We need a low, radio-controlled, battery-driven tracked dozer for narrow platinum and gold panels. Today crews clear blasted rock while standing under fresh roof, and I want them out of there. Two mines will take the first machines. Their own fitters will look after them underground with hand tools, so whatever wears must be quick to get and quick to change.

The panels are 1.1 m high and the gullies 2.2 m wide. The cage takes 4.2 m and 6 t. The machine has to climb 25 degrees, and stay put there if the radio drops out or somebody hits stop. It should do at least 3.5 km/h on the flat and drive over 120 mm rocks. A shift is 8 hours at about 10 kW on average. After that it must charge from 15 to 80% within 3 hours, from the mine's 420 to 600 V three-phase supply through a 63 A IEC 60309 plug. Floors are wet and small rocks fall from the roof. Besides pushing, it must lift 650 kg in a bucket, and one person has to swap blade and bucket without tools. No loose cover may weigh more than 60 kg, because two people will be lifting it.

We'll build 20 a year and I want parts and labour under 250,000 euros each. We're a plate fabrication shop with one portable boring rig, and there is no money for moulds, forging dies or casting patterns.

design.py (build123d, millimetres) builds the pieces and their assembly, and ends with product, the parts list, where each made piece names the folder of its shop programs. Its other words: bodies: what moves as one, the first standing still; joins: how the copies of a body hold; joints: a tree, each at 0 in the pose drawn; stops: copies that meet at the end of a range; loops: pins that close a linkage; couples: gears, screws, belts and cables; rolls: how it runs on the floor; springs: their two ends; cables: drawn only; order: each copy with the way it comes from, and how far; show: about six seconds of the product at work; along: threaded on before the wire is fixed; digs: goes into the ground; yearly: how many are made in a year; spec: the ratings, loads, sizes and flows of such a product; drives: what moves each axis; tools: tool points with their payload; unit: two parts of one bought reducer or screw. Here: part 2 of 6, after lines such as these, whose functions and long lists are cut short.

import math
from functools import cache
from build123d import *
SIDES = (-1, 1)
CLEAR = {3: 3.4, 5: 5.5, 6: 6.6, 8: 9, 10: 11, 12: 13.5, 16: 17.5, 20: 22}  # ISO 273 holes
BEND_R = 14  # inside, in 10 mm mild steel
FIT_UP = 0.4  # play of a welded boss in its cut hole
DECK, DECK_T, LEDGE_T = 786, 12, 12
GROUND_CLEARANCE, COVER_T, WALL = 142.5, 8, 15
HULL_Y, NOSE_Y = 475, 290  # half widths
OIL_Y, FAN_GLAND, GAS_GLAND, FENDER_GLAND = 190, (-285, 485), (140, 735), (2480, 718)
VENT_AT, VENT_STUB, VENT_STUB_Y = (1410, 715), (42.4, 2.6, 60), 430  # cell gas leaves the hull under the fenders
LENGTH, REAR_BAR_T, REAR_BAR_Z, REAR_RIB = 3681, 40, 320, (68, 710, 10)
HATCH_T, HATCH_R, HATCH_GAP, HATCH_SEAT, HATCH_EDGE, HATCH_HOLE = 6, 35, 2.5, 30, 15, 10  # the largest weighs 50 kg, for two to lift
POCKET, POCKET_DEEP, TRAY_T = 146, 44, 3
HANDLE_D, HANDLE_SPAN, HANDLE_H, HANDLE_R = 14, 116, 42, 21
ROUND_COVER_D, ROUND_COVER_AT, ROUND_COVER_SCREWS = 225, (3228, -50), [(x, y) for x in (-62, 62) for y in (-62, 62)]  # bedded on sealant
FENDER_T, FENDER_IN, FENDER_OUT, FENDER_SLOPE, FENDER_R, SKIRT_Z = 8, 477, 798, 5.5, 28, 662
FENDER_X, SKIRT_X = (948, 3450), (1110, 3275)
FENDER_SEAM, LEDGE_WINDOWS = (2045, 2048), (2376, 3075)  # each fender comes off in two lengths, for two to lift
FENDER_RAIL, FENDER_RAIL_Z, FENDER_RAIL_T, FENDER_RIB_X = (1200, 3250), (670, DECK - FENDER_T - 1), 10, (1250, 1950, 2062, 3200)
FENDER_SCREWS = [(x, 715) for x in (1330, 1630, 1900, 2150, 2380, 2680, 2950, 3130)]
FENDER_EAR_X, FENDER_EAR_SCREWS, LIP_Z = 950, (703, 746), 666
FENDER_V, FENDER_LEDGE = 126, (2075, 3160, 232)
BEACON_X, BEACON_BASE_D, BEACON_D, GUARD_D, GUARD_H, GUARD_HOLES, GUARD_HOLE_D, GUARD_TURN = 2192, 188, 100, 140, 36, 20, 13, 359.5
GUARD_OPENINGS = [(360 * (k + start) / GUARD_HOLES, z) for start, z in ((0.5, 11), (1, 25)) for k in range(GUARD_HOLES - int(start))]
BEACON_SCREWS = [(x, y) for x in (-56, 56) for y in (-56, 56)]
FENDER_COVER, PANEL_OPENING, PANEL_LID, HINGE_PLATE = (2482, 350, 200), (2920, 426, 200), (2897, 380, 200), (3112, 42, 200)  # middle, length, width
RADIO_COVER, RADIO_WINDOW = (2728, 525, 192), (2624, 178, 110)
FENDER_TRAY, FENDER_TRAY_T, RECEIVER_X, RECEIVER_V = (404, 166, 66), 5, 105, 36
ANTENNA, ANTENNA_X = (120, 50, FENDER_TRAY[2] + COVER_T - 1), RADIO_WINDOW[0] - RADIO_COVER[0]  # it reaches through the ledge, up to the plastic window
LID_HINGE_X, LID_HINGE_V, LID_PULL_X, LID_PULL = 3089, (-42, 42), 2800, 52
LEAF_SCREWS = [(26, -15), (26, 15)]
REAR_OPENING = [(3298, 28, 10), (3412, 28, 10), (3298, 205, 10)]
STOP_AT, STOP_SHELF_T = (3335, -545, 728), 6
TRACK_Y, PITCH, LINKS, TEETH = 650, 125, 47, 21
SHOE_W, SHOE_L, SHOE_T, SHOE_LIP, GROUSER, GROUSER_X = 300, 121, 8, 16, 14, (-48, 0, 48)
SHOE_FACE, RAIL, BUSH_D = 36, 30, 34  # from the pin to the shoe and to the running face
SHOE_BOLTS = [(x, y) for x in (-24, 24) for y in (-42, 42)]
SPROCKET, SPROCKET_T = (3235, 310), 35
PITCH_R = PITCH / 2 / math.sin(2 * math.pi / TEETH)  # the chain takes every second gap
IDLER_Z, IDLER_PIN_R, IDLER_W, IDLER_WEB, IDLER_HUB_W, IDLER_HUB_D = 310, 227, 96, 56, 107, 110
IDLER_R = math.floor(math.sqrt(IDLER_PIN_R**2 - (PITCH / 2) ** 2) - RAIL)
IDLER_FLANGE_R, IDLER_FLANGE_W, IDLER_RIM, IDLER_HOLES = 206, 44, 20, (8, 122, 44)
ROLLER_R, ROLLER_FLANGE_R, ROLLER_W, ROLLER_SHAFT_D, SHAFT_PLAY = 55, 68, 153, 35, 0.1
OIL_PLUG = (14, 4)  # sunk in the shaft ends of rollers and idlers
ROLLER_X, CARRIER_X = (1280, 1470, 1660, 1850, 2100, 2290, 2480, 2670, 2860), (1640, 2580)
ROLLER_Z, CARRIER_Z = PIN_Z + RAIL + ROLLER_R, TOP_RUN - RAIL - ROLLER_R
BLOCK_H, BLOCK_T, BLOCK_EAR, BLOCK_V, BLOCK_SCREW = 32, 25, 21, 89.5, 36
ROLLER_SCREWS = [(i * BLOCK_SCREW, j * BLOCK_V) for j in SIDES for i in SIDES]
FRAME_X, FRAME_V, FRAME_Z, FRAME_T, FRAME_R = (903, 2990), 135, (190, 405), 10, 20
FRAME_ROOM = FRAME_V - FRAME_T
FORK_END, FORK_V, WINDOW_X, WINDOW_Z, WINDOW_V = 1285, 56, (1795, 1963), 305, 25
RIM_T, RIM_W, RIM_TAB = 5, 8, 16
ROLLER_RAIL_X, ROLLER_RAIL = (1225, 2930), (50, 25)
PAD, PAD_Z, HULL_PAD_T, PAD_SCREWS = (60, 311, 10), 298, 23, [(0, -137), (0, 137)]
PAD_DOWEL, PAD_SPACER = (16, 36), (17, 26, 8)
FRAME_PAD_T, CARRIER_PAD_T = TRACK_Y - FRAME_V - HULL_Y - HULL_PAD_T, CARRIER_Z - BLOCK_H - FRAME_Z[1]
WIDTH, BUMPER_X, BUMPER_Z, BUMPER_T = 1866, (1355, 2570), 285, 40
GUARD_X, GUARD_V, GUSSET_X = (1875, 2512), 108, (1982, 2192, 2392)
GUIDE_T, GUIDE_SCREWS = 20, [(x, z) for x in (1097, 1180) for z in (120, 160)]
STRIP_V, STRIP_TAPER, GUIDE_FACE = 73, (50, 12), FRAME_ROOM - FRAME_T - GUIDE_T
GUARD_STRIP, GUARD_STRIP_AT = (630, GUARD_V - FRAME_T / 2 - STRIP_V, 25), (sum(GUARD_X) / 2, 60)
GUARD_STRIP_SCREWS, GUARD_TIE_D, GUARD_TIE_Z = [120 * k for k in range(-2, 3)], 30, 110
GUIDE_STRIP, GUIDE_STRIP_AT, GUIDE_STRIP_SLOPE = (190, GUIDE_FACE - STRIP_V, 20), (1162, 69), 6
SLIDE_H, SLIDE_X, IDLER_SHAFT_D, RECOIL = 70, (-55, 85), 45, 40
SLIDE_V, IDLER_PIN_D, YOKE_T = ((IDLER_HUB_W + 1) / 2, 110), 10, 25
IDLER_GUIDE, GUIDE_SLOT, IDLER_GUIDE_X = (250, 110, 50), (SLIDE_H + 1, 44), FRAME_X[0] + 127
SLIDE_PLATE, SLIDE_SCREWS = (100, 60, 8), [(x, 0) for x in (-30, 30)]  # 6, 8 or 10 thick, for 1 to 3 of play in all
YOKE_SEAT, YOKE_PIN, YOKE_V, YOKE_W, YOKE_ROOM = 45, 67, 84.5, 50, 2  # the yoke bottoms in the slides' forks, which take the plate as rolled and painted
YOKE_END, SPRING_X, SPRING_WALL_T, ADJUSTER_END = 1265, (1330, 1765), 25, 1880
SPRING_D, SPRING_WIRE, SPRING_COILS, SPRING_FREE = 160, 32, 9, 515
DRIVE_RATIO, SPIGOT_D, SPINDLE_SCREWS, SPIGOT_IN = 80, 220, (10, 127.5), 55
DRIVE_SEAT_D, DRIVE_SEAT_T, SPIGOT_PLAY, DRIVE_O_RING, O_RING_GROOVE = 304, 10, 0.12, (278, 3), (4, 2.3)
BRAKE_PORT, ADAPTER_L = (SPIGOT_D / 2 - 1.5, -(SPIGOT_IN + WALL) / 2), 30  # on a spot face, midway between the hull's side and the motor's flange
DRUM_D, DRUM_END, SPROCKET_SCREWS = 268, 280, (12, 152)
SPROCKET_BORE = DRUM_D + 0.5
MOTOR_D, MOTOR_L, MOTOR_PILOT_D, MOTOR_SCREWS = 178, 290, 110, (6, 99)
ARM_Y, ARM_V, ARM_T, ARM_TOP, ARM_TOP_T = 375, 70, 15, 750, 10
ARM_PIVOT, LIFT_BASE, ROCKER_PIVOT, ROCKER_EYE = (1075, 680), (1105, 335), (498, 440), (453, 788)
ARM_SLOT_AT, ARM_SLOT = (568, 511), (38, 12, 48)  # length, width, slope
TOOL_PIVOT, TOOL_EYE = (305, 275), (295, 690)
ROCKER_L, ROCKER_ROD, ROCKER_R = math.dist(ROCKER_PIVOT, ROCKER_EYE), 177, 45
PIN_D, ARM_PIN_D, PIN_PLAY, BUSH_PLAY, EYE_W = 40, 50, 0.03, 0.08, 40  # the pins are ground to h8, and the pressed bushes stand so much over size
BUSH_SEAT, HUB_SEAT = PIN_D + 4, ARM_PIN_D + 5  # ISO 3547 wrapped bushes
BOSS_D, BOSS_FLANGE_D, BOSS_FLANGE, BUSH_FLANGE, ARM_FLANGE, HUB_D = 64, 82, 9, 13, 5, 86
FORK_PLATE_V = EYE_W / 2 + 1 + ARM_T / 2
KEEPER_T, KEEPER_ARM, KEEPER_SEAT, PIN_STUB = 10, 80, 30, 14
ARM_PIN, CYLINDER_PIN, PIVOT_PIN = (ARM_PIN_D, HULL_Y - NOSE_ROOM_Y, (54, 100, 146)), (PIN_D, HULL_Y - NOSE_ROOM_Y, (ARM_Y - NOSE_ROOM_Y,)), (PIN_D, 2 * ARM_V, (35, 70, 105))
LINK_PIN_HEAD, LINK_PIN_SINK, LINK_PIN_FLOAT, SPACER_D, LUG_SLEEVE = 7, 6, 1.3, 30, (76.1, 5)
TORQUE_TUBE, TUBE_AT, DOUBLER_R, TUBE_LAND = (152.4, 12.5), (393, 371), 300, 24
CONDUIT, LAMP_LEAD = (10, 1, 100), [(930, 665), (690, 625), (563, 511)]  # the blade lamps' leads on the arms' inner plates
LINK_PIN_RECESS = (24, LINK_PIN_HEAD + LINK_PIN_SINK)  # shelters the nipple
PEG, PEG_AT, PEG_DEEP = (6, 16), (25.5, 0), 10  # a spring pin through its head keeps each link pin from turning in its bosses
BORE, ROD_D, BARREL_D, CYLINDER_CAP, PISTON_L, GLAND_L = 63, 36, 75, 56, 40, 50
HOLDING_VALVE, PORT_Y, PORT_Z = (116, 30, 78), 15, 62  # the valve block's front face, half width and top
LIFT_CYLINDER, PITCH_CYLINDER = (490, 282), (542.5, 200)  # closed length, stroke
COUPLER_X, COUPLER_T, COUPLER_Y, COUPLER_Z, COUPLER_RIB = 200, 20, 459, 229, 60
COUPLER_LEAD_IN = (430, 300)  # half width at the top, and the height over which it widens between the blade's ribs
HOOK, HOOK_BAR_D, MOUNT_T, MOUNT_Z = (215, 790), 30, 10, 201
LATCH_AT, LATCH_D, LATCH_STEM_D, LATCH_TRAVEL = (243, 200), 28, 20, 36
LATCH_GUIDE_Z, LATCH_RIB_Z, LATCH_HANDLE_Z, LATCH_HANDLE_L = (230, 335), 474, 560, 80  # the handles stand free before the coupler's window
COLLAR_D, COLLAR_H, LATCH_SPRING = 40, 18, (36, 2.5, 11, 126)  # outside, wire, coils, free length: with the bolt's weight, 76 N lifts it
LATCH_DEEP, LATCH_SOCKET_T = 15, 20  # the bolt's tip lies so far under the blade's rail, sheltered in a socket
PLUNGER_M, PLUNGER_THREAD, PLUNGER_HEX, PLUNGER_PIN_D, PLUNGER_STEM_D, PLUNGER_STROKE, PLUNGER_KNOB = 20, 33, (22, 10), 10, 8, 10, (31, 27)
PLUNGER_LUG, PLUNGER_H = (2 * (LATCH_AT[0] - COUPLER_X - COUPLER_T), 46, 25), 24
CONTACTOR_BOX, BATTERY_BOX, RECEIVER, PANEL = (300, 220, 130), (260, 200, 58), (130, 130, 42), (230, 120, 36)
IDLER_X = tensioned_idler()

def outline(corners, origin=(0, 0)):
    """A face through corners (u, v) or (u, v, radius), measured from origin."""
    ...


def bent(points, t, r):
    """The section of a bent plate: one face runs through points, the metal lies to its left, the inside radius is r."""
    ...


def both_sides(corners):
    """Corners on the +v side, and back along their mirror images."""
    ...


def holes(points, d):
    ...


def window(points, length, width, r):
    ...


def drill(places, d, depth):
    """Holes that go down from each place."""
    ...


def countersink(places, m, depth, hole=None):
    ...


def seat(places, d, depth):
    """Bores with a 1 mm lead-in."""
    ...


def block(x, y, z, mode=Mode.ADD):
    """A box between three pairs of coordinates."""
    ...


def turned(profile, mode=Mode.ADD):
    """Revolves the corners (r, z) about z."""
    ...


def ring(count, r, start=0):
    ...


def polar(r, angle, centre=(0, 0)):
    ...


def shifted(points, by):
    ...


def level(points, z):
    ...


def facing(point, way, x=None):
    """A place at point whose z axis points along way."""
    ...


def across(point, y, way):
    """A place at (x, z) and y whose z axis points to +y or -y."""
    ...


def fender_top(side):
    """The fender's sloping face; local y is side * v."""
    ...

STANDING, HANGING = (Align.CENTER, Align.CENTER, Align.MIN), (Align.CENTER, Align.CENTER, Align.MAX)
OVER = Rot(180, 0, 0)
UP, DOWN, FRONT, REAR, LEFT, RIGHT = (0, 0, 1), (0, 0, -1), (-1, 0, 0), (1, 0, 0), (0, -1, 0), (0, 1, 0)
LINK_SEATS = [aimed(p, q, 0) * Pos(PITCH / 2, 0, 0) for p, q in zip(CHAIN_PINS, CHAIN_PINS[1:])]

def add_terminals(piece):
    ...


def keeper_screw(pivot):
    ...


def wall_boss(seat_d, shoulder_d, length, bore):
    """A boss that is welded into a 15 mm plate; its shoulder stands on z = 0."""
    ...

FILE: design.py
@cache
def make_handle():
    half, top = HANDLE_SPAN / 2, HANDLE_H
    with BuildPart() as part:
        with BuildLine():
            FilletPolyline((-half, 0, 0), (-half, 0, top), (half, 0, top), (half, 0, 0), radius=HANDLE_R)
        with BuildSketch(Plane.XY.shift_origin((-half, 0, 0))):
            Circle(HANDLE_D / 2)
        sweep()
    return part.part


@cache
def make_round_cover():
    with BuildPart() as part:
        with BuildSketch():
            Circle(ROUND_COVER_D / 2)
            window([(0, -ROUND_COVER_D / 2)], 26, 24, 8)  # notch for a lever
        extrude(amount=HATCH_T)
        countersink(level(ROUND_COVER_SCREWS, HATCH_T), 8, HATCH_T, HATCH_HOLE)
    return part.part


@cache
def make_cover_ring():
    with BuildPart() as part:
        with BuildSketch():
            Circle(ROUND_COVER_D / 2 + 20)
            holes([(0, 0)], 150)
            holes(ROUND_COVER_SCREWS, 8)
        extrude(amount=-COVER_T)
    return part.part


# Fenders

def corner_screws(cover):
    x, length, width = cover
    return [(x + i * (length / 2 - 14), j * (width / 2 - 14)) for i in SIDES for j in SIDES]


def fender_openings(side):
    return (FENDER_COVER, PANEL_OPENING) if side < 0 else (RADIO_COVER,)


def hinge_screws(way):
    return [(LID_HINGE_X + way * x, v + y) for v in LID_HINGE_V for x, y in LEAF_SCREWS]


def fender_knee():
    """How far down the slope the bend begins."""
    return (FENDER_OUT - FENDER_IN) / math.cos(math.radians(FENDER_SLOPE)) - (FENDER_R + FENDER_T) * math.tan(math.radians(45 - FENDER_SLOPE / 2))


def keep_length(way):
    """Leaves the front length with way -1, and the rear one with way 1."""
    block((FENDER_SEAM[way > 0], LENGTH * (way < 0)), (-WIDTH, WIDTH), (0, LENGTH), Mode.SUBTRACT)


def fender(side, way):
    corner_z, knee = DECK - (FENDER_OUT - FENDER_IN) * math.tan(math.radians(FENDER_SLOPE)), fender_knee()
    line = [(side * FENDER_IN, DECK), (side * FENDER_OUT, corner_z), (side * FENDER_OUT, SKIRT_Z)]
    with BuildPart() as part:
        with BuildSketch(Plane.YZ.offset(SKIRT_X[0])):
            add(bent(line[::-side], FENDER_T, FENDER_R))
        extrude(amount=SKIRT_X[1] - SKIRT_X[0])
        with BuildSketch(Plane(fender_top(side))):  # the slanted ends
            for tip, skirt in zip(FENDER_X, SKIRT_X):
                add(outline([(skirt, 0), (tip, 0), (tip, side * 30, 20), (skirt, side * (knee - 12))]))
        extrude(amount=-FENDER_T)
        with BuildSketch(Plane(fender_top(side))):
            with Locations((BEACON_X, side * FENDER_V)):
                Circle(BEACON_BASE_D / 2 + 2)
            for x, length, width in fender_openings(side):
                with Locations((x, side * FENDER_V)):
                    RectangleRounded(length + 4, width + 4, 10)
            add(outline([(x, side * v, r) for x, v, r in REAR_OPENING]))
        extrude(amount=-FENDER_T, mode=Mode.SUBTRACT)
        keep_length(way)
    return part.part


@cache
def make_left_front_fender():
    return fender(-1, -1)


@cache
def make_left_rear_fender():
    return fender(-1, 1)


@cache
def make_right_front_fender():
    return fender(1, -1)


@cache
def make_right_rear_fender():
    return fender(1, 1)


def fender_rail(way):
    (front, rear), (low, top) = FENDER_RAIL, FENDER_RAIL_Z
    with BuildPart() as part:
        with BuildSketch(Plane.XZ):
            add(outline([(front, low, 10), (rear, low, 10), (rear, top), (front, top)]))
            holes(FENDER_SCREWS, 10)
            holes([FENDER_GLAND], 40)
            holes([VENT_AT], VENT_STUB[0] + 8)
        extrude(amount=FENDER_RAIL_T / 2, both=True)
        keep_length(way)
    return part.part


@cache
def make_front_fender_rail():
    return fender_rail(-1)


@cache
def make_rear_fender_rail():
    return fender_rail(1)


@cache
def make_fender_rib():
    def under(y):
        return DECK - FENDER_T / math.cos(math.radians(FENDER_SLOPE)) - (y - FENDER_IN) * math.tan(math.radians(FENDER_SLOPE))

    inner, outer, low = HULL_Y + FENDER_RAIL_T, FENDER_OUT - FENDER_T, FENDER_RAIL_Z[0]
    with BuildPart() as part:
        with BuildSketch(Plane.YZ):
            add(outline([(inner, low), (outer, low), (outer, under(outer), FENDER_R + 2), (inner, under(inner))]))
            window([(inner + 170, low + 45)], 130, 44, 20)
        extrude(amount=FENDER_T / 2, both=True)
    return part.part


@cache
def make_fender_ear():
    with BuildPart() as part:
        with BuildSketch(Plane.XZ):
            add(outline([(-24, LIP_Z + FENDER_T), (24, LIP_Z + FENDER_T), (24, FENDER_RAIL_Z[1]), (-24, FENDER_RAIL_Z[1], 24)]))
            holes([(0, z) for z in FENDER_EAR_SCREWS], CLEAR[10])
        extrude(amount=FENDER_RAIL_T / 2, both=True)
    return part.part


@cache
def make_fender_lip():
    x, outer = FENDER_EAR_X, FENDER_OUT - FENDER_T
    with BuildPart() as part:
        with BuildSketch():
            add(outline([(x - 34, HULL_Y + 1), (x + 24, HULL_Y + 1), (x + 24, HULL_Y + 50, 15), (SKIRT_X[0] - 8, outer - 42, 15), (SKIRT_X[0] + 80, outer - 42),
                         (SKIRT_X[0] + 80, outer), (SKIRT_X[0] - 42, outer, 25), (x - 34, HULL_Y + 45, 25)]))
        extrude(amount=FENDER_T / 2, both=True)
    return part.part


def fender_ledge(side):
    """Carries the flush covers from below"""
    front, rear, width = FENDER_LEDGE
    with BuildPart() as part:
        with BuildSketch():
            with Locations(((front + rear) / 2, 0)):
                RectangleRounded(rear - front, width, 10)
            holes([(BEACON_X, 0)], 30)
            holes(shifted(BEACON_SCREWS, (BEACON_X, 0)), 8)
            if side < 0:
                holes([(BEACON_X + x, 0) for x in (-35, 35)], CLEAR[6])
                window([(FENDER_COVER[0], 0)], FENDER_COVER[1] - 56, FENDER_COVER[2] - 56, 10)
                window([(PANEL_LID[0], 0)], PANEL_LID[1] - 48, PANEL_LID[2] - 48, 10)
                holes(corner_screws(FENDER_COVER), 8)
            else:
                window([(RADIO_WINDOW[0], 0)], RADIO_WINDOW[1] - 56, RADIO_WINDOW[2] - 10, 10)
                window([(RADIO_WINDOW[0], 0)], RADIO_WINDOW[1] - 4, ANTENNA[1] + 4, 4)
                window([(RADIO_COVER[0] + RECEIVER_X - 6, 0)], 200, RADIO_COVER[2] - 56, 10)
                window([(x, 0) for x in LEDGE_WINDOWS], 120, 176, 10)  # these only save weight, where no cover lies
                holes(corner_screws(RADIO_COVER) + corner_screws(RADIO_WINDOW), 8)
        extrude(amount=-COVER_T)
    return part.part


@cache
def make_left_fender_ledge():
    return fender_ledge(-1)


@cache
def make_right_fender_ledge():
    return fender_ledge(1)


def unit_feet(size):
    """The four screws of a boxed unit with a flange at each end."""
    return [(i * (size[0] / 2 + 11), j * (size[1] / 2 - 15)) for i in SIDES for j in SIDES]


def folded_tray(length, width, deep, t):
    """An open box with its rim on z = 0, by its inside sizes; it hangs outside the hull, and drains through the reliefs at its corners."""
    for plane, span, run in ((Plane.XZ, length, width), (Plane.YZ, width, length)):
        edge, bottom = span / 2 + t, -deep - t
        extrude(plane * bent([(-edge, 0), (-edge, bottom), (edge, bottom), (edge, 0)], t, t), amount=run / 2 - 2 * t, both=True)
    for s in SIDES:
        block((s * length / 2, s * (length / 2 + t)), (0.5 - width / 2, width / 2 - 0.5), (3 * t - deep, 0))
        block((0.5 - length / 2, length / 2 - 0.5), (s * width / 2, s * (width / 2 + t)), (3 * t - deep, 0))


def fender_tray(screws):
    with BuildPart() as part:
        folded_tray(*FENDER_TRAY, FENDER_TRAY_T)
        drill(level(screws, -FENDER_TRAY[2]), 5, FENDER_TRAY_T)
        with BuildSketch(Plane.YZ):  # the leads leave through the ends
            with Locations((0, 23 - FENDER_TRAY[2])):
                SlotOverall(100, 16)
        extrude(amount=FENDER_TRAY[0], both=True, mode=Mode.SUBTRACT)
    return part.part


@cache
def make_panel_tray():
    return fender_tray(unit_feet(PANEL))


@cache
def make_radio_tray():
    return fender_tray(shifted(unit_feet(RECEIVER), (RECEIVER_X, 0)) + shifted(unit_feet(ANTENNA), (ANTENNA_X, 0)))


def flush_cover(cover, opening=None):
    with BuildPart() as part:
        with BuildSketch():
            RectangleRounded(*cover[1:], 8)
            if opening:
                window([(opening[0] - cover[0], 0)], opening[1] + 3, opening[2] + 3, 9)
        extrude(amount=-COVER_T)
        countersink(level(corner_screws((0, *cover[1:])), 0), 8, COVER_T)
    return part.part


@cache
def make_fender_cover():
    return flush_cover(FENDER_COVER)


@cache
def make_radio_cover():
    return flush_cover(RADIO_COVER, RADIO_WINDOW)


@cache
def make_radio_window():
    return flush_cover(RADIO_WINDOW)


@cache
def make_panel_lid():
    x, length, width = PANEL_LID
    with BuildPart() as part:
        with BuildSketch():
            RectangleRounded(length, width, 8)
            window([(LID_PULL_X - x, 0)], LID_PULL, LID_PULL, 6)
            window([(-length / 2, 0)], 44, 44, 14)  # finger notch
            holes(shifted(hinge_screws(-1), (-x, 0)), 5)
            with Locations(*[(68 - length / 2, s * 62) for s in SIDES]), GridLocations(20, 0, 5, 1):
                SlotOverall(48, 10, rotation=90, mode=Mode.SUBTRACT)  # sounder slots
        extrude(amount=-COVER_T)
    return part.part


@cache
def make_hinge_plate():
    x, length, width = HINGE_PLATE
    with BuildPart() as part:
        with BuildSketch():
            RectangleRounded(length, width, 8)
            holes(shifted(hinge_screws(1), (-x, 0)), 5)
        extrude(amount=-COVER_T)
    return part.part


def beacon_disc(hole):
    with BuildPart() as part:
        with BuildSketch():
            Circle(BEACON_BASE_D / 2)
            if hole:
                holes([(0, 0)], hole)
        extrude(amount=-COVER_T)
        countersink(level(BEACON_SCREWS, 0), 8, COVER_T)
    return part.part


@cache
def make_beacon_base():
    return beacon_disc(BEACON_D + 6)


@cache
def make_beacon_blank():
    return beacon_disc(0)


@cache
def make_beacon_guard():
    with BuildPart() as part:
        revolve(Plane.XZ * outline([(GUARD_D / 2 - TRAY_T, 0), (GUARD_D / 2, 0), (GUARD_D / 2, GUARD_H), (GUARD_D / 2 - TRAY_T, GUARD_H)]), Axis.Z, GUARD_TURN)
        drill([Rot(0, 0, a) * facing((GUARD_D / 2, 0, z), (1, 0, 0)) for a, z in GUARD_OPENINGS], GUARD_HOLE_D, 2 * TRAY_T)
    return part.part


@cache
def make_beacon_cap():
    with BuildPart() as part:
        Cylinder(GUARD_D / 2 - 1, TRAY_T, align=STANDING)
    return part.part


@cache
def make_stop_shelf():
    with BuildPart() as part:
        with BuildSketch():
            add(outline(both_sides([(FENDER_RIB_X[-1] + FENDER_T / 2 - STOP_AT[0], 45), (45, 45, 15)])))
            holes([(0, 0)], 22.3)  # IEC 60947-5-1 panel hole
        extrude(amount=-STOP_SHELF_T)
    return part.part


# Track frames

def track_frame(side):
    (front, rear), (low, top) = FRAME_X, FRAME_Z
    with BuildPart() as part:
        with BuildSketch(Plane.YZ.offset(front)):
            add(bent([(FRAME_V, low), (FRAME_V, top), (-FRAME_V, top), (-FRAME_V, low)], FRAME_T, FRAME_R))
        extrude(amount=rear - front)
        with BuildSketch(Plane.XY.offset(top)):
            with Locations((front, 0)):
                RectangleRounded(2 * (FORK_END - front), 2 * FORK_V, 25)
            with Locations(*[(x, 0) for x in CARRIER_X]):
                RectangleRounded(124, ROLLER_W - 3, 10)
            add(outline([(WINDOW_X[0], side * WINDOW_V, 10), (WINDOW_X[1], side * WINDOW_V, 10), (WINDOW_X[1], side * FRAME_V), (WINDOW_X[0], side * FRAME_V)]))
        extrude(amount=-FRAME_T - FRAME_R, mode=Mode.SUBTRACT)
        with BuildSketch(Plane.XZ.offset(-side * FRAME_V)):  # the window reaches the grease valve
            add(outline([(WINDOW_X[0], top), (WINDOW_X[0], WINDOW_Z, 10), (WINDOW_X[1], WINDOW_Z, 10), (WINDOW_X[1], top)]))
        extrude(amount=FRAME_T, both=True, mode=Mode.SUBTRACT)
        with BuildSketch(Plane.XZ):
            add(outline([(front, low), (front + 130, low), (front, low + 34)]))
        extrude(amount=FRAME_V, both=True, mode=Mode.SUBTRACT)
    return part.part


@cache
def make_left_track_frame():
    return track_frame(-1)


@cache
def make_right_track_frame():
    return track_frame(1)


@cache
def make_window_rim():
    """Lines the frame's window from inside, with a tab in each corner."""
    half, top, lap = (WINDOW_X[1] - WINDOW_X[0]) / 2, FRAME_Z[1] - FRAME_T, WINDOW_X[0] - SPRING_X[1] - SPRING_WALL_T

    def opening(start, end):
        side = [(half - RIM_W, end), (half - RIM_W, start + RIM_TAB), (half - RIM_W - RIM_TAB, start + RIM_TAB, 5), (half - RIM_W - RIM_TAB, start)]
        add(outline(side + [(-u, *rest) for u, *rest in side[::-1]]))

    with BuildPart() as part:
        with BuildSketch(Plane.YZ):
            add(bent([(FRAME_ROOM, WINDOW_Z - 12), (FRAME_ROOM, top), (WINDOW_V - 12, top)], RIM_T, FRAME_R - RIM_T))
        extrude(amount=half + lap, both=True)
        with BuildSketch(Plane.XY.offset(top)):
            opening(WINDOW_V + RIM_W, FRAME_V)
        extrude(amount=-FRAME_R, mode=Mode.SUBTRACT)
        with BuildSketch(Plane.XZ.offset(-FRAME_ROOM)):
            opening(WINDOW_Z + RIM_W, top)
        extrude(amount=FRAME_R, both=True, mode=Mode.SUBTRACT)
    return part.part


def rail_holes():
    return [Pos(x + s * BLOCK_SCREW, BLOCK_V - FRAME_ROOM + ROLLER_RAIL[0] / 2, ROLLER_RAIL[1] / 2) for x in ROLLER_X for s in SIDES]


@cache
def make_roller_rail():
    with BuildPart() as part:
        block(ROLLER_RAIL_X, (-ROLLER_RAIL[0] / 2, ROLLER_RAIL[0] / 2), (-ROLLER_RAIL[1] / 2, ROLLER_RAIL[1] / 2))
        drill(rail_holes(), 12, ROLLER_RAIL[1])
    return part.part


@cache
def make_carrier_pad():
    with BuildPart() as part:
        with BuildSketch():
            RectangleRounded(196, 29, 5)
            holes([(s * BLOCK_SCREW, 0) for s in SIDES], 12)
        extrude(amount=CARRIER_PAD_T)
    return part.part


def pad(t, hole):
    with BuildPart() as part:
        with BuildSketch():
            RectangleRounded(*PAD)
            holes(PAD_SCREWS, hole)
            holes([(0, 0)], PAD_DOWEL[0])
        extrude(amount=t)
    return part.part


@cache
def make_hull_pad():
    return pad(HULL_PAD_T, 16)


@cache
def make_frame_pad():
    return pad(FRAME_PAD_T, CLEAR[16])


@cache
def make_frame_end():
    top = FRAME_Z[1] - FRAME_T
    with BuildPart() as part:
        with BuildSketch(Plane.YZ):
            add(outline([(-FRAME_ROOM, FRAME_Z[0]), (FRAME_ROOM, FRAME_Z[0]), (FRAME_ROOM, top, FRAME_R + 1), (-FRAME_ROOM, top, FRAME_R + 1)]))
        extrude(amount=-FRAME_T)
    return part.part


@cache
def make_spring_wall():
    top = FRAME_Z[1] - FRAME_T - IDLER_Z
    with BuildPart() as part:
        with BuildSketch(Plane.YZ):
            add(outline([(-FRAME_ROOM, -top), (FRAME_ROOM, -top), (FRAME_ROOM, top, FRAME_R + 1), (-FRAME_ROOM, top, FRAME_R + 1)]))
            holes([(0, 0)], 26)
        extrude(amount=SPRING_WALL_T)
    return part.part


@cache
def make_idler_guide():
    """Its back is welded to the frame's wall."""
    length, _, high = IDLER_GUIDE
    with BuildPart() as part:
        Box(*IDLER_GUIDE, align=STANDING)
        with Locations((0, 0, high)):
            Box(length, *GUIDE_SLOT, align=HANGING, mode=Mode.SUBTRACT)
    return part.part


@cache
def make_slide_plate():
    with BuildPart() as part:
        with BuildSketch():
            RectangleRounded(*SLIDE_PLATE[:2], 6)
            holes([(0, 0)], OIL_PLUG[0] + 4)
        extrude(amount=SLIDE_PLATE[2])
        countersink(level(SLIDE_SCREWS, SLIDE_PLATE[2]), 8, SLIDE_PLATE[2])
    return part.part


@cache
def make_loop_bumper():
    out = WIDTH / 2 - TRACK_Y - FRAME_V
    corners = [(400, 0), (400, 22, 20), (182, out, 20), (-182, out, 20), (-400, 22, 20), (-400, 0)]
    for x in (-148, 148):
        corners += [(x - 92, 0), (x - 92, 25, 15), (x - 35, 66, 20), (x + 35, 66, 20), (x + 92, 25, 15), (x + 92, 0)]
    with BuildPart() as part:
        with BuildSketch():
            add(outline(corners))
        extrude(amount=BUMPER_T / 2, both=True)
    return part.part


@cache
def make_roller_guard():
    top = ROLLER_Z + BLOCK_H
    with BuildPart() as part:
        with BuildSketch(Plane.XZ):
            add(outline([(GUARD_X[0], 50, 8), (GUARD_X[1], 50, 8), (GUARD_X[1], 104, 8), (GUARD_X[1] - 10, top), (GUARD_X[0] + 10, top), (GUARD_X[0], 104, 8)]))
            holes([(x, top) for x in ROLLER_X[3:7]], 144)
            holes(shifted([(x, 0) for x in GUARD_STRIP_SCREWS], GUARD_STRIP_AT), 8)
        extrude(amount=FRAME_T / 2, both=True)
    return part.part


@cache
def make_guard_tie():
    with BuildPart() as part:
        Cylinder(GUARD_TIE_D / 2, 2 * GUARD_V - FRAME_T)
    return part.part


def wear_strip(length, width, high):
    """Its back lies on y = 0, and its face looks along y."""
    half, (run, drop) = length / 2, STRIP_TAPER
    with BuildPart() as part:
        with BuildSketch():
            add(outline([(-half, 0), (half, 0), (half, width - drop), (half - run, width), (run - half, width), (-half, width - drop)]))
        extrude(amount=high / 2, both=True)
    return part.part


GUARD_STRIP_SEATS = [facing((x, GUARD_STRIP[1], 0), RIGHT) for x in GUARD_STRIP_SCREWS]


@cache
def make_guard_strip():
    """It comes off to let the rollers out."""
    with BuildPart() as part:
        add(wear_strip(*GUARD_STRIP))
        countersink(GUARD_STRIP_SEATS, 8, GUARD_STRIP[1])
    return part.part


@cache
def make_guide_strip():
    return wear_strip(*GUIDE_STRIP)


@cache
def make_guard_gusset():
    with BuildPart() as part:
        with BuildSketch(Plane.YZ):
            add(outline([(0, 0), (FRAME_ROOM - GUARD_V - FRAME_T / 2, 0), (FRAME_ROOM - GUARD_V - FRAME_T / 2, -20), (5, -72), (0, -72)]))
        extrude(amount=FRAME_T / 2, both=True)
    return part.part


@cache
def make_guide_bracket():
    with BuildPart() as part:
        with BuildSketch(Plane.XZ):
            add(outline([(955, 235), (955, 205, 8), (1086, 95, 8), (1220, 95, 8), (1220, 235)]))
            holes(GUIDE_SCREWS, CLEAR[12])
        extrude(amount=FRAME_T / 2, both=True)
    return part.part


@cache
def make_chain_guide():
    with BuildPart() as part:
        with BuildSketch(Plane.XZ):
            add(outline([(1065, 180, 8), (1065, 80, 8), (1265, 62, 8), (1272, 108, 8), (1220, 112, 8), (1220, 180, 8)]))
            holes(GUIDE_SCREWS, 12)
        extrude(amount=GUIDE_T / 2, both=True)
    return part.part


# Rollers, idlers and sprockets. Rollers and idlers are stock units; their bushes, face seals and oil rooms lie inside, undrawn

@cache
def make_roller_shell():
    half = ROLLER_W / 2
    flank = [((ROLLER_SHAFT_D + SHAFT_PLAY) / 2, half), (31, half), (31, half - 3), (46, half - 3), (46, half - 4.5), (ROLLER_FLANGE_R - 2, half - 4.5),
             (ROLLER_FLANGE_R, half - 6.5), (ROLLER_FLANGE_R, 61), (ROLLER_R, 61), (ROLLER_R, 22), (ROLLER_R - 7, 22)]
    with BuildPart() as part:
        turned(both_sides(flank))
    return part.part


@cache
def make_roller_shaft():
    """The shaft runs along y, and its two end collars stand on z = -BLOCK_H."""
    ear, end = BLOCK_EAR - BLOCK_H, BLOCK_V + BLOCK_T / 2
    with BuildPart() as part:
        Cylinder(ROLLER_SHAFT_D / 2, 2 * BLOCK_V, rotation=(90, 0, 0))
        with BuildSketch(*[Plane.XZ.offset(s * BLOCK_V) for s in SIDES]):
            add(outline([(-48, -BLOCK_H), (48, -BLOCK_H), (48, ear), (24, ear), (24, 24, 18), (-24, 24, 18), (-24, ear), (-48, ear)]))
        extrude(amount=BLOCK_T / 2, both=True)
        drill(level(ROLLER_SCREWS, ear), CLEAR[12], BLOCK_EAR)
        drill([across((0, 0), s * end, s) for s in SIDES], *OIL_PLUG)
    return part.part


@cache
def make_idler():
    count, r, d = IDLER_HOLES
    hub, rim, web = IDLER_HUB_D / 2, IDLER_R - IDLER_RIM, IDLER_WEB / 2
    with BuildPart() as part:
        turned(both_sides([((IDLER_SHAFT_D + SHAFT_PLAY) / 2, IDLER_HUB_W / 2), (hub + 1, IDLER_HUB_W / 2), (hub + 5, web, 8), (rim - 4, web, 8), (rim, IDLER_W / 2, 3),
                           (IDLER_R, IDLER_W / 2), (IDLER_R, IDLER_FLANGE_W / 2), (IDLER_FLANGE_R, IDLER_FLANGE_W / 2)]))
        drill(level(ring(count, r), IDLER_W / 2), d, IDLER_W)
    return part.part


SLIDE_SEATS = [across(p, s * SLIDE_V[1], s) for s in SIDES for p in SLIDE_SCREWS]


@cache
def make_idler_shaft():
    """It runs along y, and its two end collars are the slides."""
    (inner, end), fork = SLIDE_V, (YOKE_T + YOKE_ROOM) / 2
    with BuildPart() as part:
        Cylinder(IDLER_SHAFT_D / 2, inner + end, rotation=(90, 0, 0))
        for s in SIDES:
            block(SLIDE_X, (s * inner, s * end), (-SLIDE_H / 2, SLIDE_H / 2))
        drill(SLIDE_SEATS, 8, 16)
        block((YOKE_SEAT, SLIDE_X[1]), (-end, end), (-fork, fork), Mode.SUBTRACT)
        drill([Pos(YOKE_PIN, s * YOKE_V, SLIDE_H / 2) for s in SIDES], IDLER_PIN_D, SLIDE_H)
        drill([across((0, 0), s * end, s) for s in SIDES], *OIL_PLUG)
    return part.part


@cache
def make_idler_yoke():
    end, inner, outer = YOKE_END - IDLER_X, YOKE_V - YOKE_W / 2, YOKE_V + YOKE_W / 2
    with BuildPart() as part:
        with BuildSketch():
            add(outline([*both_sides([(YOKE_SEAT, outer), (end, outer, 45)]), *both_sides([(YOKE_SEAT, inner), (IDLER_FLANGE_R + 18, inner, 25)])[::-1]]))
            holes([(YOKE_PIN, s * YOKE_V) for s in SIDES], IDLER_PIN_D)
        extrude(amount=YOKE_T / 2, both=True)
    return part.part


@cache
def make_yoke_pad():
    with BuildPart() as part:
        with BuildSketch():
            Circle(55)
            holes([(0, s * 36) for s in SIDES], CLEAR[12])
        extrude(amount=WALL)
    return part.part


def sprocket_outline(stock=0):
    a, r = math.radians(32), BUSH_D / 2 + 0.3 - stock
    gap = outline([(PITCH_R - r / math.sin(a), 0, r), (PITCH_R + 30, (30 + r / math.sin(a)) * math.tan(a)), (PITCH_R + 30, -(30 + r / math.sin(a)) * math.tan(a))])
    with BuildSketch() as teeth:
        Circle(PITCH_R + 10 + stock)
        with PolarLocations(0, TEETH):
            add(gap, mode=Mode.SUBTRACT)
    return teeth.sketch


@cache
def make_sprocket():
    with BuildPart() as part:
        extrude(sprocket_outline(), amount=SPROCKET_T)
        drill([Pos(0, 0, SPROCKET_T)], SPROCKET_BORE, SPROCKET_T)
        drill(level(ring(*SPROCKET_SCREWS), SPROCKET_T), CLEAR[12], SPROCKET_T)
    return part.part


@cache
def make_track_shoe():
    """A rolled section, whose lip turns about the chain's pin, under the next shoe."""
    pin, low = (PITCH / 2, -SHOE_FACE), -8.5
    underside = [(-SHOE_L / 2, 0), (42, 0), (52, low), (PITCH / 2 + SHOE_LIP + 1, low)]
    lip = [polar(SHOE_FACE - 1, a, pin) for a in (90 - math.degrees(math.asin(SHOE_LIP / (SHOE_FACE - 1))), 76, 90)]
    grousers = [(x + u, SHOE_T + z, 2.5) for x in GROUSER_X[::-1] for u, z in ((7.5, 0), (4.5, GROUSER), (-4.5, GROUSER), (-7.5, 0))]
    with BuildPart() as part:
        with BuildSketch(Plane.XZ):
            add(outline([*underside, *lip[:2], (*lip[2], 2), (SHOE_L / 2 - 1, SHOE_T, 1.5), *grousers, (1 - SHOE_L / 2, SHOE_T, 1.5)]))
        extrude(amount=SHOE_W / 2, both=True)
        drill(level(SHOE_BOLTS, SHOE_T), CLEAR[12], SHOE_T)
    return part.part

@cache
def make_track_chain():
    """Offset links: the bush end lies inside, the pin end outside, and the shoe nuts sit captive in the link."""
    with BuildPart() as link:
        for end, (inner, outer) in ((-1, (26, 42)), (1, (42.5, 58))):
            with BuildSketch(Plane.XZ, mode=Mode.PRIVATE) as cheek:
                add(outline([(0, -27), (end * (PITCH / 2 + 27), -27, 27), (end * (PITCH / 2 + 27), 27, 27), (0, 27)]))
            for s in SIDES:
                extrude(Pos(0, s * inner, 0) * cheek.sketch, amount=outer - inner, dir=(0, s, 0))
        for s in SIDES:
            block((-33, 33), (s * 26, s * 58), (-SHOE_FACE, RAIL))
            for x in SIDES:
                block((x * 5, x * 27), (s * 26, s * 58), (-14, 14), Mode.SUBTRACT)
        with Locations((-PITCH / 2, 0, 0)):
            Cylinder(BUSH_D / 2, 60, rotation=(90, 0, 0))
        with Locations((PITCH / 2, 0, 0)):
            Cylinder(12, 130, rotation=(90, 0, 0))
        drill([at * OVER for at in level(SHOE_BOLTS, -SHOE_FACE)], 12, SHOE_FACE - 14)
    with BuildPart() as part:
        add([at * link.part for at in LINK_SEATS])
    return part.part


@cache
def make_track_adjuster():
    """z runs rearward from the yoke pad. Grease drives the ram out to tighten the chain; it is drawn as set, in one with spring flange, stop tube and tie rod"""
    seat, wall, end = (x - YOKE_END - WALL for x in (*SPRING_X, ADJUSTER_END))
    with BuildPart() as part:
        turned([(0, 0), (55, 0), (55, 20), (22.5, 20), (22.5, seat - 20), (SPRING_D / 2, seat - 20), (SPRING_D / 2, seat), (44, seat), (44, wall - RECOIL),
                (12, wall - RECOIL), (12, end), (5, end), (4, end + 14), (0, end + 14)])
        drill([at * OVER for at in level([(0, s * 36) for s in SIDES], 0)], 12, 20)
    return part.part


def coil(outer, wire, length):
    with BuildPart() as part:
        Cylinder(outer / 2, length, align=STANDING)
        Cylinder(outer / 2 - wire, length, align=STANDING, mode=Mode.SUBTRACT)
    return part.part


@cache
def make_recoil_spring():
    return coil(SPRING_D, SPRING_WIRE, SPRING_X[1] - SPRING_X[0])


# Final drives: z runs outward from the hull's side

DRUM_SEAT = TRACK_Y - SPROCKET_T / 2 - HULL_Y
BRAKE_SEAT = facing((0, *BRAKE_PORT), RIGHT)


@cache
def make_drive_seat():
    with BuildPart() as part:
        with BuildSketch():
            Circle(DRIVE_SEAT_D / 2)
            holes([(0, 0)], SPIGOT_D)
            holes(ring(*SPINDLE_SCREWS), CLEAR[16])
        extrude(amount=DRIVE_SEAT_T)
    return part.part


@cache
def make_drive_o_ring():
    bore, cord = DRIVE_O_RING
    with BuildPart() as part:
        Torus((bore + cord) / 2, cord / 2, align=HANGING)
    return part.part


@cache
def make_reducer_spindle():
    spigot, face, groove, (wide, deep) = (SPIGOT_D - SPIGOT_PLAY) / 2, DRIVE_SEAT_T, DRIVE_O_RING[0] / 2, O_RING_GROOVE
    with BuildPart() as part:
        turned([(21, 5 - SPIGOT_IN), (MOTOR_PILOT_D / 2, 5 - SPIGOT_IN), (MOTOR_PILOT_D / 2, -SPIGOT_IN), (spigot - 1, -SPIGOT_IN), (spigot, 1 - SPIGOT_IN), (spigot, face),
                (groove, face), (groove, face + deep), (groove + wide, face + deep), (groove + wide, face), (147, face),
                (147, face + 28), (118, face + 34), (118, 100), (85, 100), (85, 205), (21, 205)])
        drill([at * OVER for at in level(ring(*SPINDLE_SCREWS), face)], 16, 28)
        drill([at * OVER for at in level(ring(*MOTOR_SCREWS), -SPIGOT_IN)], 10, 24)
        drill([BRAKE_SEAT * Pos(0, 0, 2)], 24, 2)
        drill([BRAKE_SEAT], 10, 10)  # ISO 9974 port, M10 x 1
    return part.part


@cache
def make_reducer_drum():
    with BuildPart() as part:
        turned([(85.2, 101), (128, 101), (128, DRUM_SEAT - 24), (165, DRUM_SEAT - 24), (165, DRUM_SEAT), (DRUM_D / 2, DRUM_SEAT), (DRUM_D / 2, DRUM_SEAT + 24),
                (126, DRUM_SEAT + 28), (126, DRUM_END - 22), (132, DRUM_END - 22), (132, DRUM_END - 5), (127, DRUM_END), (36, DRUM_END), (36, DRUM_END - 6),
                (27, DRUM_END - 6), (27, DRUM_END), (0, DRUM_END), (0, 255), (85.2, 255)])
        drill(level(ring(*SPROCKET_SCREWS), DRUM_SEAT), 12, 24)
        drill(level(ring(2, 86, 75), DRUM_END), 22, 6)  # sunk oil plugs
    return part.part


@cache
def make_reducer_input():
    with BuildPart() as part:
        turned([(0, 5 - SPIGOT_IN), (20.9, 5 - SPIGOT_IN), (20.9, 205.5), (30, 205.5), (30, 254.5), (0, 254.5)])
        block((-12, 12), (-12, 12), (-SPIGOT_IN, 45 - SPIGOT_IN), Mode.SUBTRACT)
    return part.part


@cache
def make_brake_adapter():
    """With the swivel end of its hose."""
    with BuildPart() as part:
        hexagon(14, 8)
        turned([(0, -8), (5, -8), (5, 8), (6.5, 9), (6.5, ADAPTER_L), (0, ADAPTER_L)])
        drill([Pos(0, 0, ADAPTER_L)], 4, ADAPTER_L + 8)
    return part.part


@cache
def make_traction_motor():
    pilot = MOTOR_PILOT_D / 2 - 0.02
    with BuildPart() as part:
        turned([(17.6, 4), (pilot - 1, 4), (pilot, 3), (pilot, 0), (SPIGOT_D / 2, 0), (SPIGOT_D / 2, -14), (MOTOR_D / 2, -14), (MOTOR_D / 2, 35 - MOTOR_L), (60, 35 - MOTOR_L),
                (56, -MOTOR_L), (0, -MOTOR_L), (0, 20 - MOTOR_L), (17.6, 20 - MOTOR_L), (17.6, -225), (56, -225), (56, -45), (17.6, -45)])
        block((-38, 38), (MOTOR_D / 2 - 15, MOTOR_D / 2 + 35), (-235, -145))  # terminal box
        drill(level(ring(*MOTOR_SCREWS), 0), CLEAR[10], 14)
        add_terminals("Traction motor")
    return part.part


@cache
def make_traction_rotor():
    with BuildPart() as part:
        turned([(0, 4), (17.5, 4), (17.5, -45.5), (55, -45.5), (55, -224.5), (17.5, -224.5), (17.5, 21 - MOTOR_L), (0, 21 - MOTOR_L)])
        block((-12, 12), (-12, 12), (4, 44))
    return part.part


# Lift arms: their origin is the arm's pivot

ARM_TIP = (TOOL_PIVOT[0] - ARM_PIVOT[0], TOOL_PIVOT[1] - ARM_PIVOT[1])


def on_arm(points):
    return shifted(points, (-ARM_PIVOT[0], -ARM_PIVOT[1]))


def arm_outline():
    add(outline([(1140, ARM_TOP, 60), (1140, 615, 60), (700, 600, 430), (480, 335, 150), polar(60, -52, TOOL_PIVOT), polar(60, 147, TOOL_PIVOT),
                 (470, 640, 300), (660, ARM_TOP, 120)], ARM_PIVOT))
    with Locations(ARM_TIP):
        Circle(60)


@cache
def make_arm_plate():
    with BuildPart() as part:
        with BuildSketch(Plane.XZ):
            arm_outline()
            holes([(0, 0)], HUB_D + FIT_UP)
            with Locations(*on_arm([ARM_SLOT_AT])):
                Rectangle(*ARM_SLOT[:2], rotation=ARM_SLOT[2], mode=Mode.SUBTRACT)
            holes(on_arm([ROCKER_PIVOT, TOOL_PIVOT]), BOSS_D + FIT_UP)
            holes(on_arm([keeper_screw(ROCKER_PIVOT), keeper_screw(TOOL_PIVOT)]), 12)
        extrude(amount=ARM_T / 2, both=True)
    return part.part


@cache
def make_arm_doubler():
    """Leads the torque tube's moment into the narrow tip of the inner plate"""
    with BuildPart() as part:
        with BuildSketch(Plane.XZ):
            arm_outline()
            with Locations(ARM_TIP):
                Circle(DOUBLER_R, mode=Mode.INTERSECT)
            with Locations(*on_arm([TUBE_AT])):
                Circle(TORQUE_TUBE[0] / 2 + TUBE_LAND)
            holes(on_arm([TOOL_PIVOT, ROCKER_PIVOT]), BUSH_SEAT)  # let the boring bars through
        extrude(amount=ARM_T / 2, both=True)
    return part.part


@cache
def make_arm_top():
    with BuildPart() as part:
        with BuildSketch(Plane.XZ):
            add(bent(on_arm([(1000, ARM_TOP), (678, ARM_TOP), (628, ARM_TOP - 22)]), ARM_TOP_T, BEND_R))
        extrude(amount=ARM_V - ARM_T, both=True)
    return part.part


@cache
def make_arm_web():
    """Closes the arm's box behind the tool pivot"""
    with BuildPart() as part:
        Box(120, 2 * (ARM_V - ARM_T), ARM_TOP_T)
    return part.part


@cache
def make_arm_hub():
    length, bore = ARM_V - EYE_W / 2 - 1, HUB_SEAT / 2
    with BuildPart() as part:
        turned([(bore + 1, 0), (HUB_D / 2, 0), (HUB_D / 2, length - 1), (HUB_D / 2 - 1, length), (bore + 1, length), (bore, length - 1), (bore, 1)])
    return part.part


@cache
def make_torque_tube():
    """Makes the two arms one"""
    return coil(*TORQUE_TUBE, 2 * (ARM_Y - ARM_V - ARM_T))


@cache
def make_cable_conduit():
    return coil(*CONDUIT)


@cache
def make_arm_boss():
    return wall_boss(BOSS_D, BOSS_FLANGE_D, ARM_FLANGE, PIN_D)


@cache
def make_pin_boss():
    with BuildPart() as part:
        add(wall_boss(BOSS_D, BOSS_FLANGE_D, BOSS_FLANGE, PIN_D))
        drill(level([PEG_AT], BOSS_FLANGE), PEG[0], PEG_DEEP)
        with Locations(*level([PEG_AT], BOSS_FLANGE - PEG_DEEP)):
            Cone(0, PEG[0] / 2, 0.3 * PEG[0], align=HANGING, mode=Mode.SUBTRACT)
    return part.part


@cache
def make_bush_boss():
    return wall_boss(BOSS_D, BOSS_FLANGE_D, BUSH_FLANGE, BUSH_SEAT)


@cache
def make_rocker_plate():
    with BuildPart() as part:
        with BuildSketch(Plane.XZ):
            with Locations((ROCKER_L / 2, 0)):
                SlotCenterToCenter(ROCKER_L, 2 * ROCKER_R)
            holes([(0, 0), (ROCKER_ROD, 0), (ROCKER_L, 0)], BOSS_D + FIT_UP)
        extrude(amount=ARM_T / 2, both=True)
    return part.part


@cache
def make_rocker_spacer():
    with BuildPart() as part:
        Cylinder(SPACER_D / 2, EYE_W + 2)
    return part.part


LINK_L, LINK_W = math.dist(ROCKER_EYE, TOOL_EYE), 68
LINK_NIPPLE = facing((0, -LINK_W / 2, 0), LEFT)


@cache
def make_pitch_link():
    with BuildPart() as part:
        with BuildSketch():
            with Locations((LINK_L / 2, 0)):
                SlotCenterToCenter(LINK_L, LINK_W)
        extrude(amount=EYE_W / 2, both=True)
        seat(level([(0, 0), (LINK_L, 0)], EYE_W / 2), BUSH_SEAT, EYE_W)
        drill([LINK_NIPPLE], 10, LINK_W / 2)  # M10 x 1, over the oil hole of the bush
    return part.part


def kept_pin(d, length, grease):
    """A pin that is welded to its keeper, which lies on z = 0; grease gives the depths of the cross holes."""
    r, top = (d - PIN_PLAY) / 2, PIN_STUB
    with BuildPart() as part:
        turned([(0, top), (KEEPER_SEAT / 2, top), (KEEPER_SEAT / 2, 0), (r, 0), (r, 3 - length), (r - 1.5, -length), (0, -length)])
        grease_way(top, [top + depth for depth in grease], r)
    return part.part


def grease_way(top, depths, r):
    end = top - max(depths)
    drill([Pos(0, 0, top)], 10, 10)  # M10 x 1 for a DIN 71412 nipple
    turned([(0, top), (4.5, top), (4.5, end - 4), (0, end - 6.7)], Mode.SUBTRACT)
    drill([facing((r, 0, top - depth), (1, 0, 0)) for depth in depths], 5, r)


ARM_PIN_TIP = Pos(0, 0, -ARM_PIN[1]) * OVER


@cache
def make_arm_pin():
    """Its grease way goes through, and a plug shuts the inner end."""
    with BuildPart() as part:
        add(kept_pin(*ARM_PIN))
        drill([ARM_PIN_TIP], 9, ARM_PIN[1])
        drill([ARM_PIN_TIP], 10, 10)
    return part.part


@cache
def make_cylinder_pin():
    return kept_pin(*CYLINDER_PIN)


@cache
def make_pivot_pin():
    return kept_pin(*PIVOT_PIN)


FORK_W = 2 * (FORK_PLATE_V + ARM_T / 2 + BOSS_FLANGE)


@cache
def make_link_pin():
    r, groove = (PIN_D - PIN_PLAY) / 2, -FORK_W - LINK_PIN_FLOAT  # DIN 471 groove, 37.5 x 1.85
    with BuildPart() as part:
        turned([(0, LINK_PIN_HEAD), (29, LINK_PIN_HEAD), (31, LINK_PIN_HEAD - 2), (31, 0), (r, 0), (r, groove), (18.75, groove), (18.75, groove - 1.85), (r, groove - 1.85),
                (r, groove - 5.5), (r - 1, groove - 6.5), (0, groove - 6.5)])
        drill([Pos(0, 0, LINK_PIN_HEAD)], *LINK_PIN_RECESS)
        drill(level([PEG_AT], LINK_PIN_HEAD), PEG[0], LINK_PIN_HEAD)
        grease_way(-LINK_PIN_SINK, [FORK_W / 2 - LINK_PIN_SINK], r)
    return part.part


@cache
def make_pin_keeper():
    a = math.degrees(math.acos((36 - 19) / KEEPER_ARM))
    with BuildPart() as part:
        with BuildSketch():
            with BuildLine():
                CenterArc((0, 0), 36, a, 360 - 2 * a)
                CenterArc((KEEPER_ARM, 0), 19, -a, 2 * a)
                for s in SIDES:
                    Line(polar(36, s * a), polar(19, s * a, (KEEPER_ARM, 0)))
            make_face()
            holes([(0, 0)], KEEPER_SEAT + FIT_UP)
            holes([(KEEPER_ARM, 0)], CLEAR[12])
        extrude(amount=KEEPER_T)
    return part.part


def barrel(piece, cylinder, pin, side):
    """Along +x from the base pin; side is 1 or -1 for the side of z on which the load-holding valve, with its G1/4 ports, and the pipe to the rod end lie."""
    gland, (face, wide, top) = CYLINDER_CAP + PISTON_L + cylinder[1], HOLDING_VALVE
    length = gland + GLAND_L
    with BuildPart() as part:
        Cylinder(pin / 2 + 15, EYE_W, rotation=(90, 0, 0))
        block((0, 50), (-EYE_W / 2, EYE_W / 2), (-26, 26))
        revolve(outline([(48, 0), (48, BARREL_D / 2 - 4), (52, BARREL_D / 2), (gland, BARREL_D / 2), (gland, 41), (length - 4, 41), (length, 37),
                         (length, ROD_D / 2 + 0.05), (gland, ROD_D / 2 + 0.05), (gland, BORE / 2), (CYLINDER_CAP, BORE / 2), (CYLINDER_CAP, 0)]), Axis.X)
        block((CYLINDER_CAP, face), (-wide, wide), (side * 34, side * top))
        block((gland - 28, gland - 2), (-13, 13), (side * 34, side * 52))
        extrude(Plane((face, 0, side * 45), z_dir=REAR) * Face(Wire.make_circle(5)), amount=gland - 15 - face)
        add_terminals(piece)
        Cylinder((pin + BUSH_PLAY) / 2, EYE_W, rotation=(90, 0, 0), mode=Mode.SUBTRACT)
    return part.part


def piston_rod(cylinder):
    """Along -x from the rod's pin."""
    back = CYLINDER_CAP - cylinder[0]
    with BuildPart() as part:
        Cylinder(35, EYE_W, rotation=(90, 0, 0))
        revolve(outline([(0, 0), (0, ROD_D / 2), (back + PISTON_L, ROD_D / 2), (back + PISTON_L, BORE / 2 - 0.05), (back, BORE / 2 - 0.05), (back, 0)]), Axis.X)
        Cylinder((PIN_D + BUSH_PLAY) / 2, EYE_W, rotation=(90, 0, 0), mode=Mode.SUBTRACT)
    return part.part


@cache
def make_lift_barrel():
    return barrel("Lift cylinder barrel", LIFT_CYLINDER, PIN_D, -1)


@cache
def make_lift_rod():
    return piston_rod(LIFT_CYLINDER)


@cache
def make_pitch_barrel():
    return barrel("Pitch cylinder barrel", PITCH_CYLINDER, ARM_PIN_D, 1)


@cache
def make_pitch_rod():
    return piston_rod(PITCH_CYLINDER)


# Quick coupler: the blade hangs on its top bar, and two sprung bolts drop into the blade's lower rail

COUPLER_BACK, RAIL_TOP = COUPLER_X + COUPLER_T, MOUNT_Z + MOUNT_T
LATCH_SEAT_Z, LATCH_Z = LATCH_GUIDE_Z[1] + COUPLER_T + COLLAR_H, (MOUNT_Z - LATCH_DEEP, LATCH_HANDLE_Z + 15)
COUPLER_RIB_Z = TOOL_EYE[1] + 45


@cache
def make_coupler_plate():
    top, (narrow, lead_in) = HOOK[1] - HOOK_BAR_D / 2, COUPLER_LEAD_IN
    with BuildPart() as part:
        with BuildSketch(Plane.YZ):
            add(outline([(-COUPLER_Y, COUPLER_Z, 15), (COUPLER_Y, COUPLER_Z, 15), (COUPLER_Y, top - lead_in), (narrow, top), (-narrow, top), (-COUPLER_Y, top - lead_in)]))
            window([(0, 355)], 280, 150, 30)
            window([(0, 605)], 540, 150, 30)
        extrude(amount=COUPLER_T)
    return part.part


@cache
def make_hook_bar():
    with BuildPart() as part:
        Cylinder(HOOK_BAR_D / 2, 2 * COUPLER_LEAD_IN[0])
    return part.part


@cache
def make_coupler_lug():
    low = RAIL_TOP + 3
    with BuildPart() as part:
        with BuildSketch(Plane.XZ):
            add(outline([(COUPLER_BACK, low), (352, low, 45), (352, 330, 60), (285, 430, 100), (285, 560, 100), (342, 650, 45), (342, 738, 45), (COUPLER_BACK, 750)], TOOL_PIVOT))
            holes(shifted([TOOL_PIVOT, TOOL_EYE], (-TOOL_PIVOT[0], -TOOL_PIVOT[1])), BOSS_D + FIT_UP)
        extrude(amount=ARM_T / 2, both=True)
    return part.part


@cache
def make_lug_sleeve():
    """Ties a pair of lugs, and leads the pin's grease to both their bushes."""
    return coil(*LUG_SLEEVE, EYE_W + 2)


@cache
def make_coupler_rib():
    with BuildPart() as part:
        Box(COUPLER_RIB, 2 * (ARM_Y - FORK_PLATE_V - ARM_T / 2), ARM_T, align=(Align.MIN, Align.CENTER, Align.MIN))
    return part.part


@cache
def make_latch_rib():
    """Seats the latch springs, and stops the bolts by their shoulders."""
    with BuildPart() as part:
        add(make_coupler_rib())
        drill([Pos(LATCH_AT[0] - COUPLER_BACK, s * LATCH_AT[1], ARM_T) for s in SIDES], LATCH_STEM_D + 2, ARM_T)
    return part.part


@cache
def make_latch_guide():
    back = COUPLER_BACK - LATCH_AT[0]
    with BuildPart() as part:
        with BuildSketch():
            add(outline(both_sides([(back, 35), (28, 35, 15)])))
            holes([(0, 0)], LATCH_D + 0.5)
        extrude(amount=COUPLER_T)
    return part.part


@cache
def make_latch_socket():
    """Keeps the spoil off the bolt's tip, and deepens the rail that it bears in."""
    with BuildPart() as part:
        with BuildSketch():
            RectangleRounded(56, 70, 10)
            holes([(0, 0)], LATCH_D + 2)
        extrude(amount=-LATCH_SOCKET_T)
    return part.part


@cache
def make_plunger_lug():
    width, high, t = PLUNGER_LUG
    with BuildPart() as part:
        block((-width / 2, width / 2), (-PLUNGER_H, high - PLUNGER_H), (-t, 0))
        drill(HERE, PLUNGER_M, t)
    return part.part


@cache
def make_plunger_body():
    """Its hexagon stands on z = 0. The spring round the pin's stem is undrawn"""
    with BuildPart() as part:
        hexagon(*PLUNGER_HEX)
        turned([(0, -PLUNGER_THREAD), (PLUNGER_M / 2, -PLUNGER_THREAD), (PLUNGER_M / 2, 0), (0, 0)])
        drill(HERE, PLUNGER_PIN_D + SHAFT_PLAY, PLUNGER_THREAD)
        drill([Pos(0, 0, PLUNGER_HEX[1])], PLUNGER_STEM_D + SHAFT_PLAY, PLUNGER_HEX[1])
    return part.part


@cache
def make_plunger_pin():
    r, stem, tip, seat, (knob, high) = PLUNGER_PIN_D / 2, PLUNGER_STEM_D / 2, -PLUNGER_THREAD - PLUNGER_STROKE, PLUNGER_HEX[1], PLUNGER_KNOB
    with BuildPart() as part:
        turned([(0, tip), (r - 1, tip), (r, tip + 1), (r, -PLUNGER_STROKE), (stem, -PLUNGER_STROKE), (stem, seat), (8, seat), (8, seat + high - 15),
                (knob / 2, seat + high - 9, 2), (knob / 2, seat + high, 4), (0, seat + high)])
    return part.part
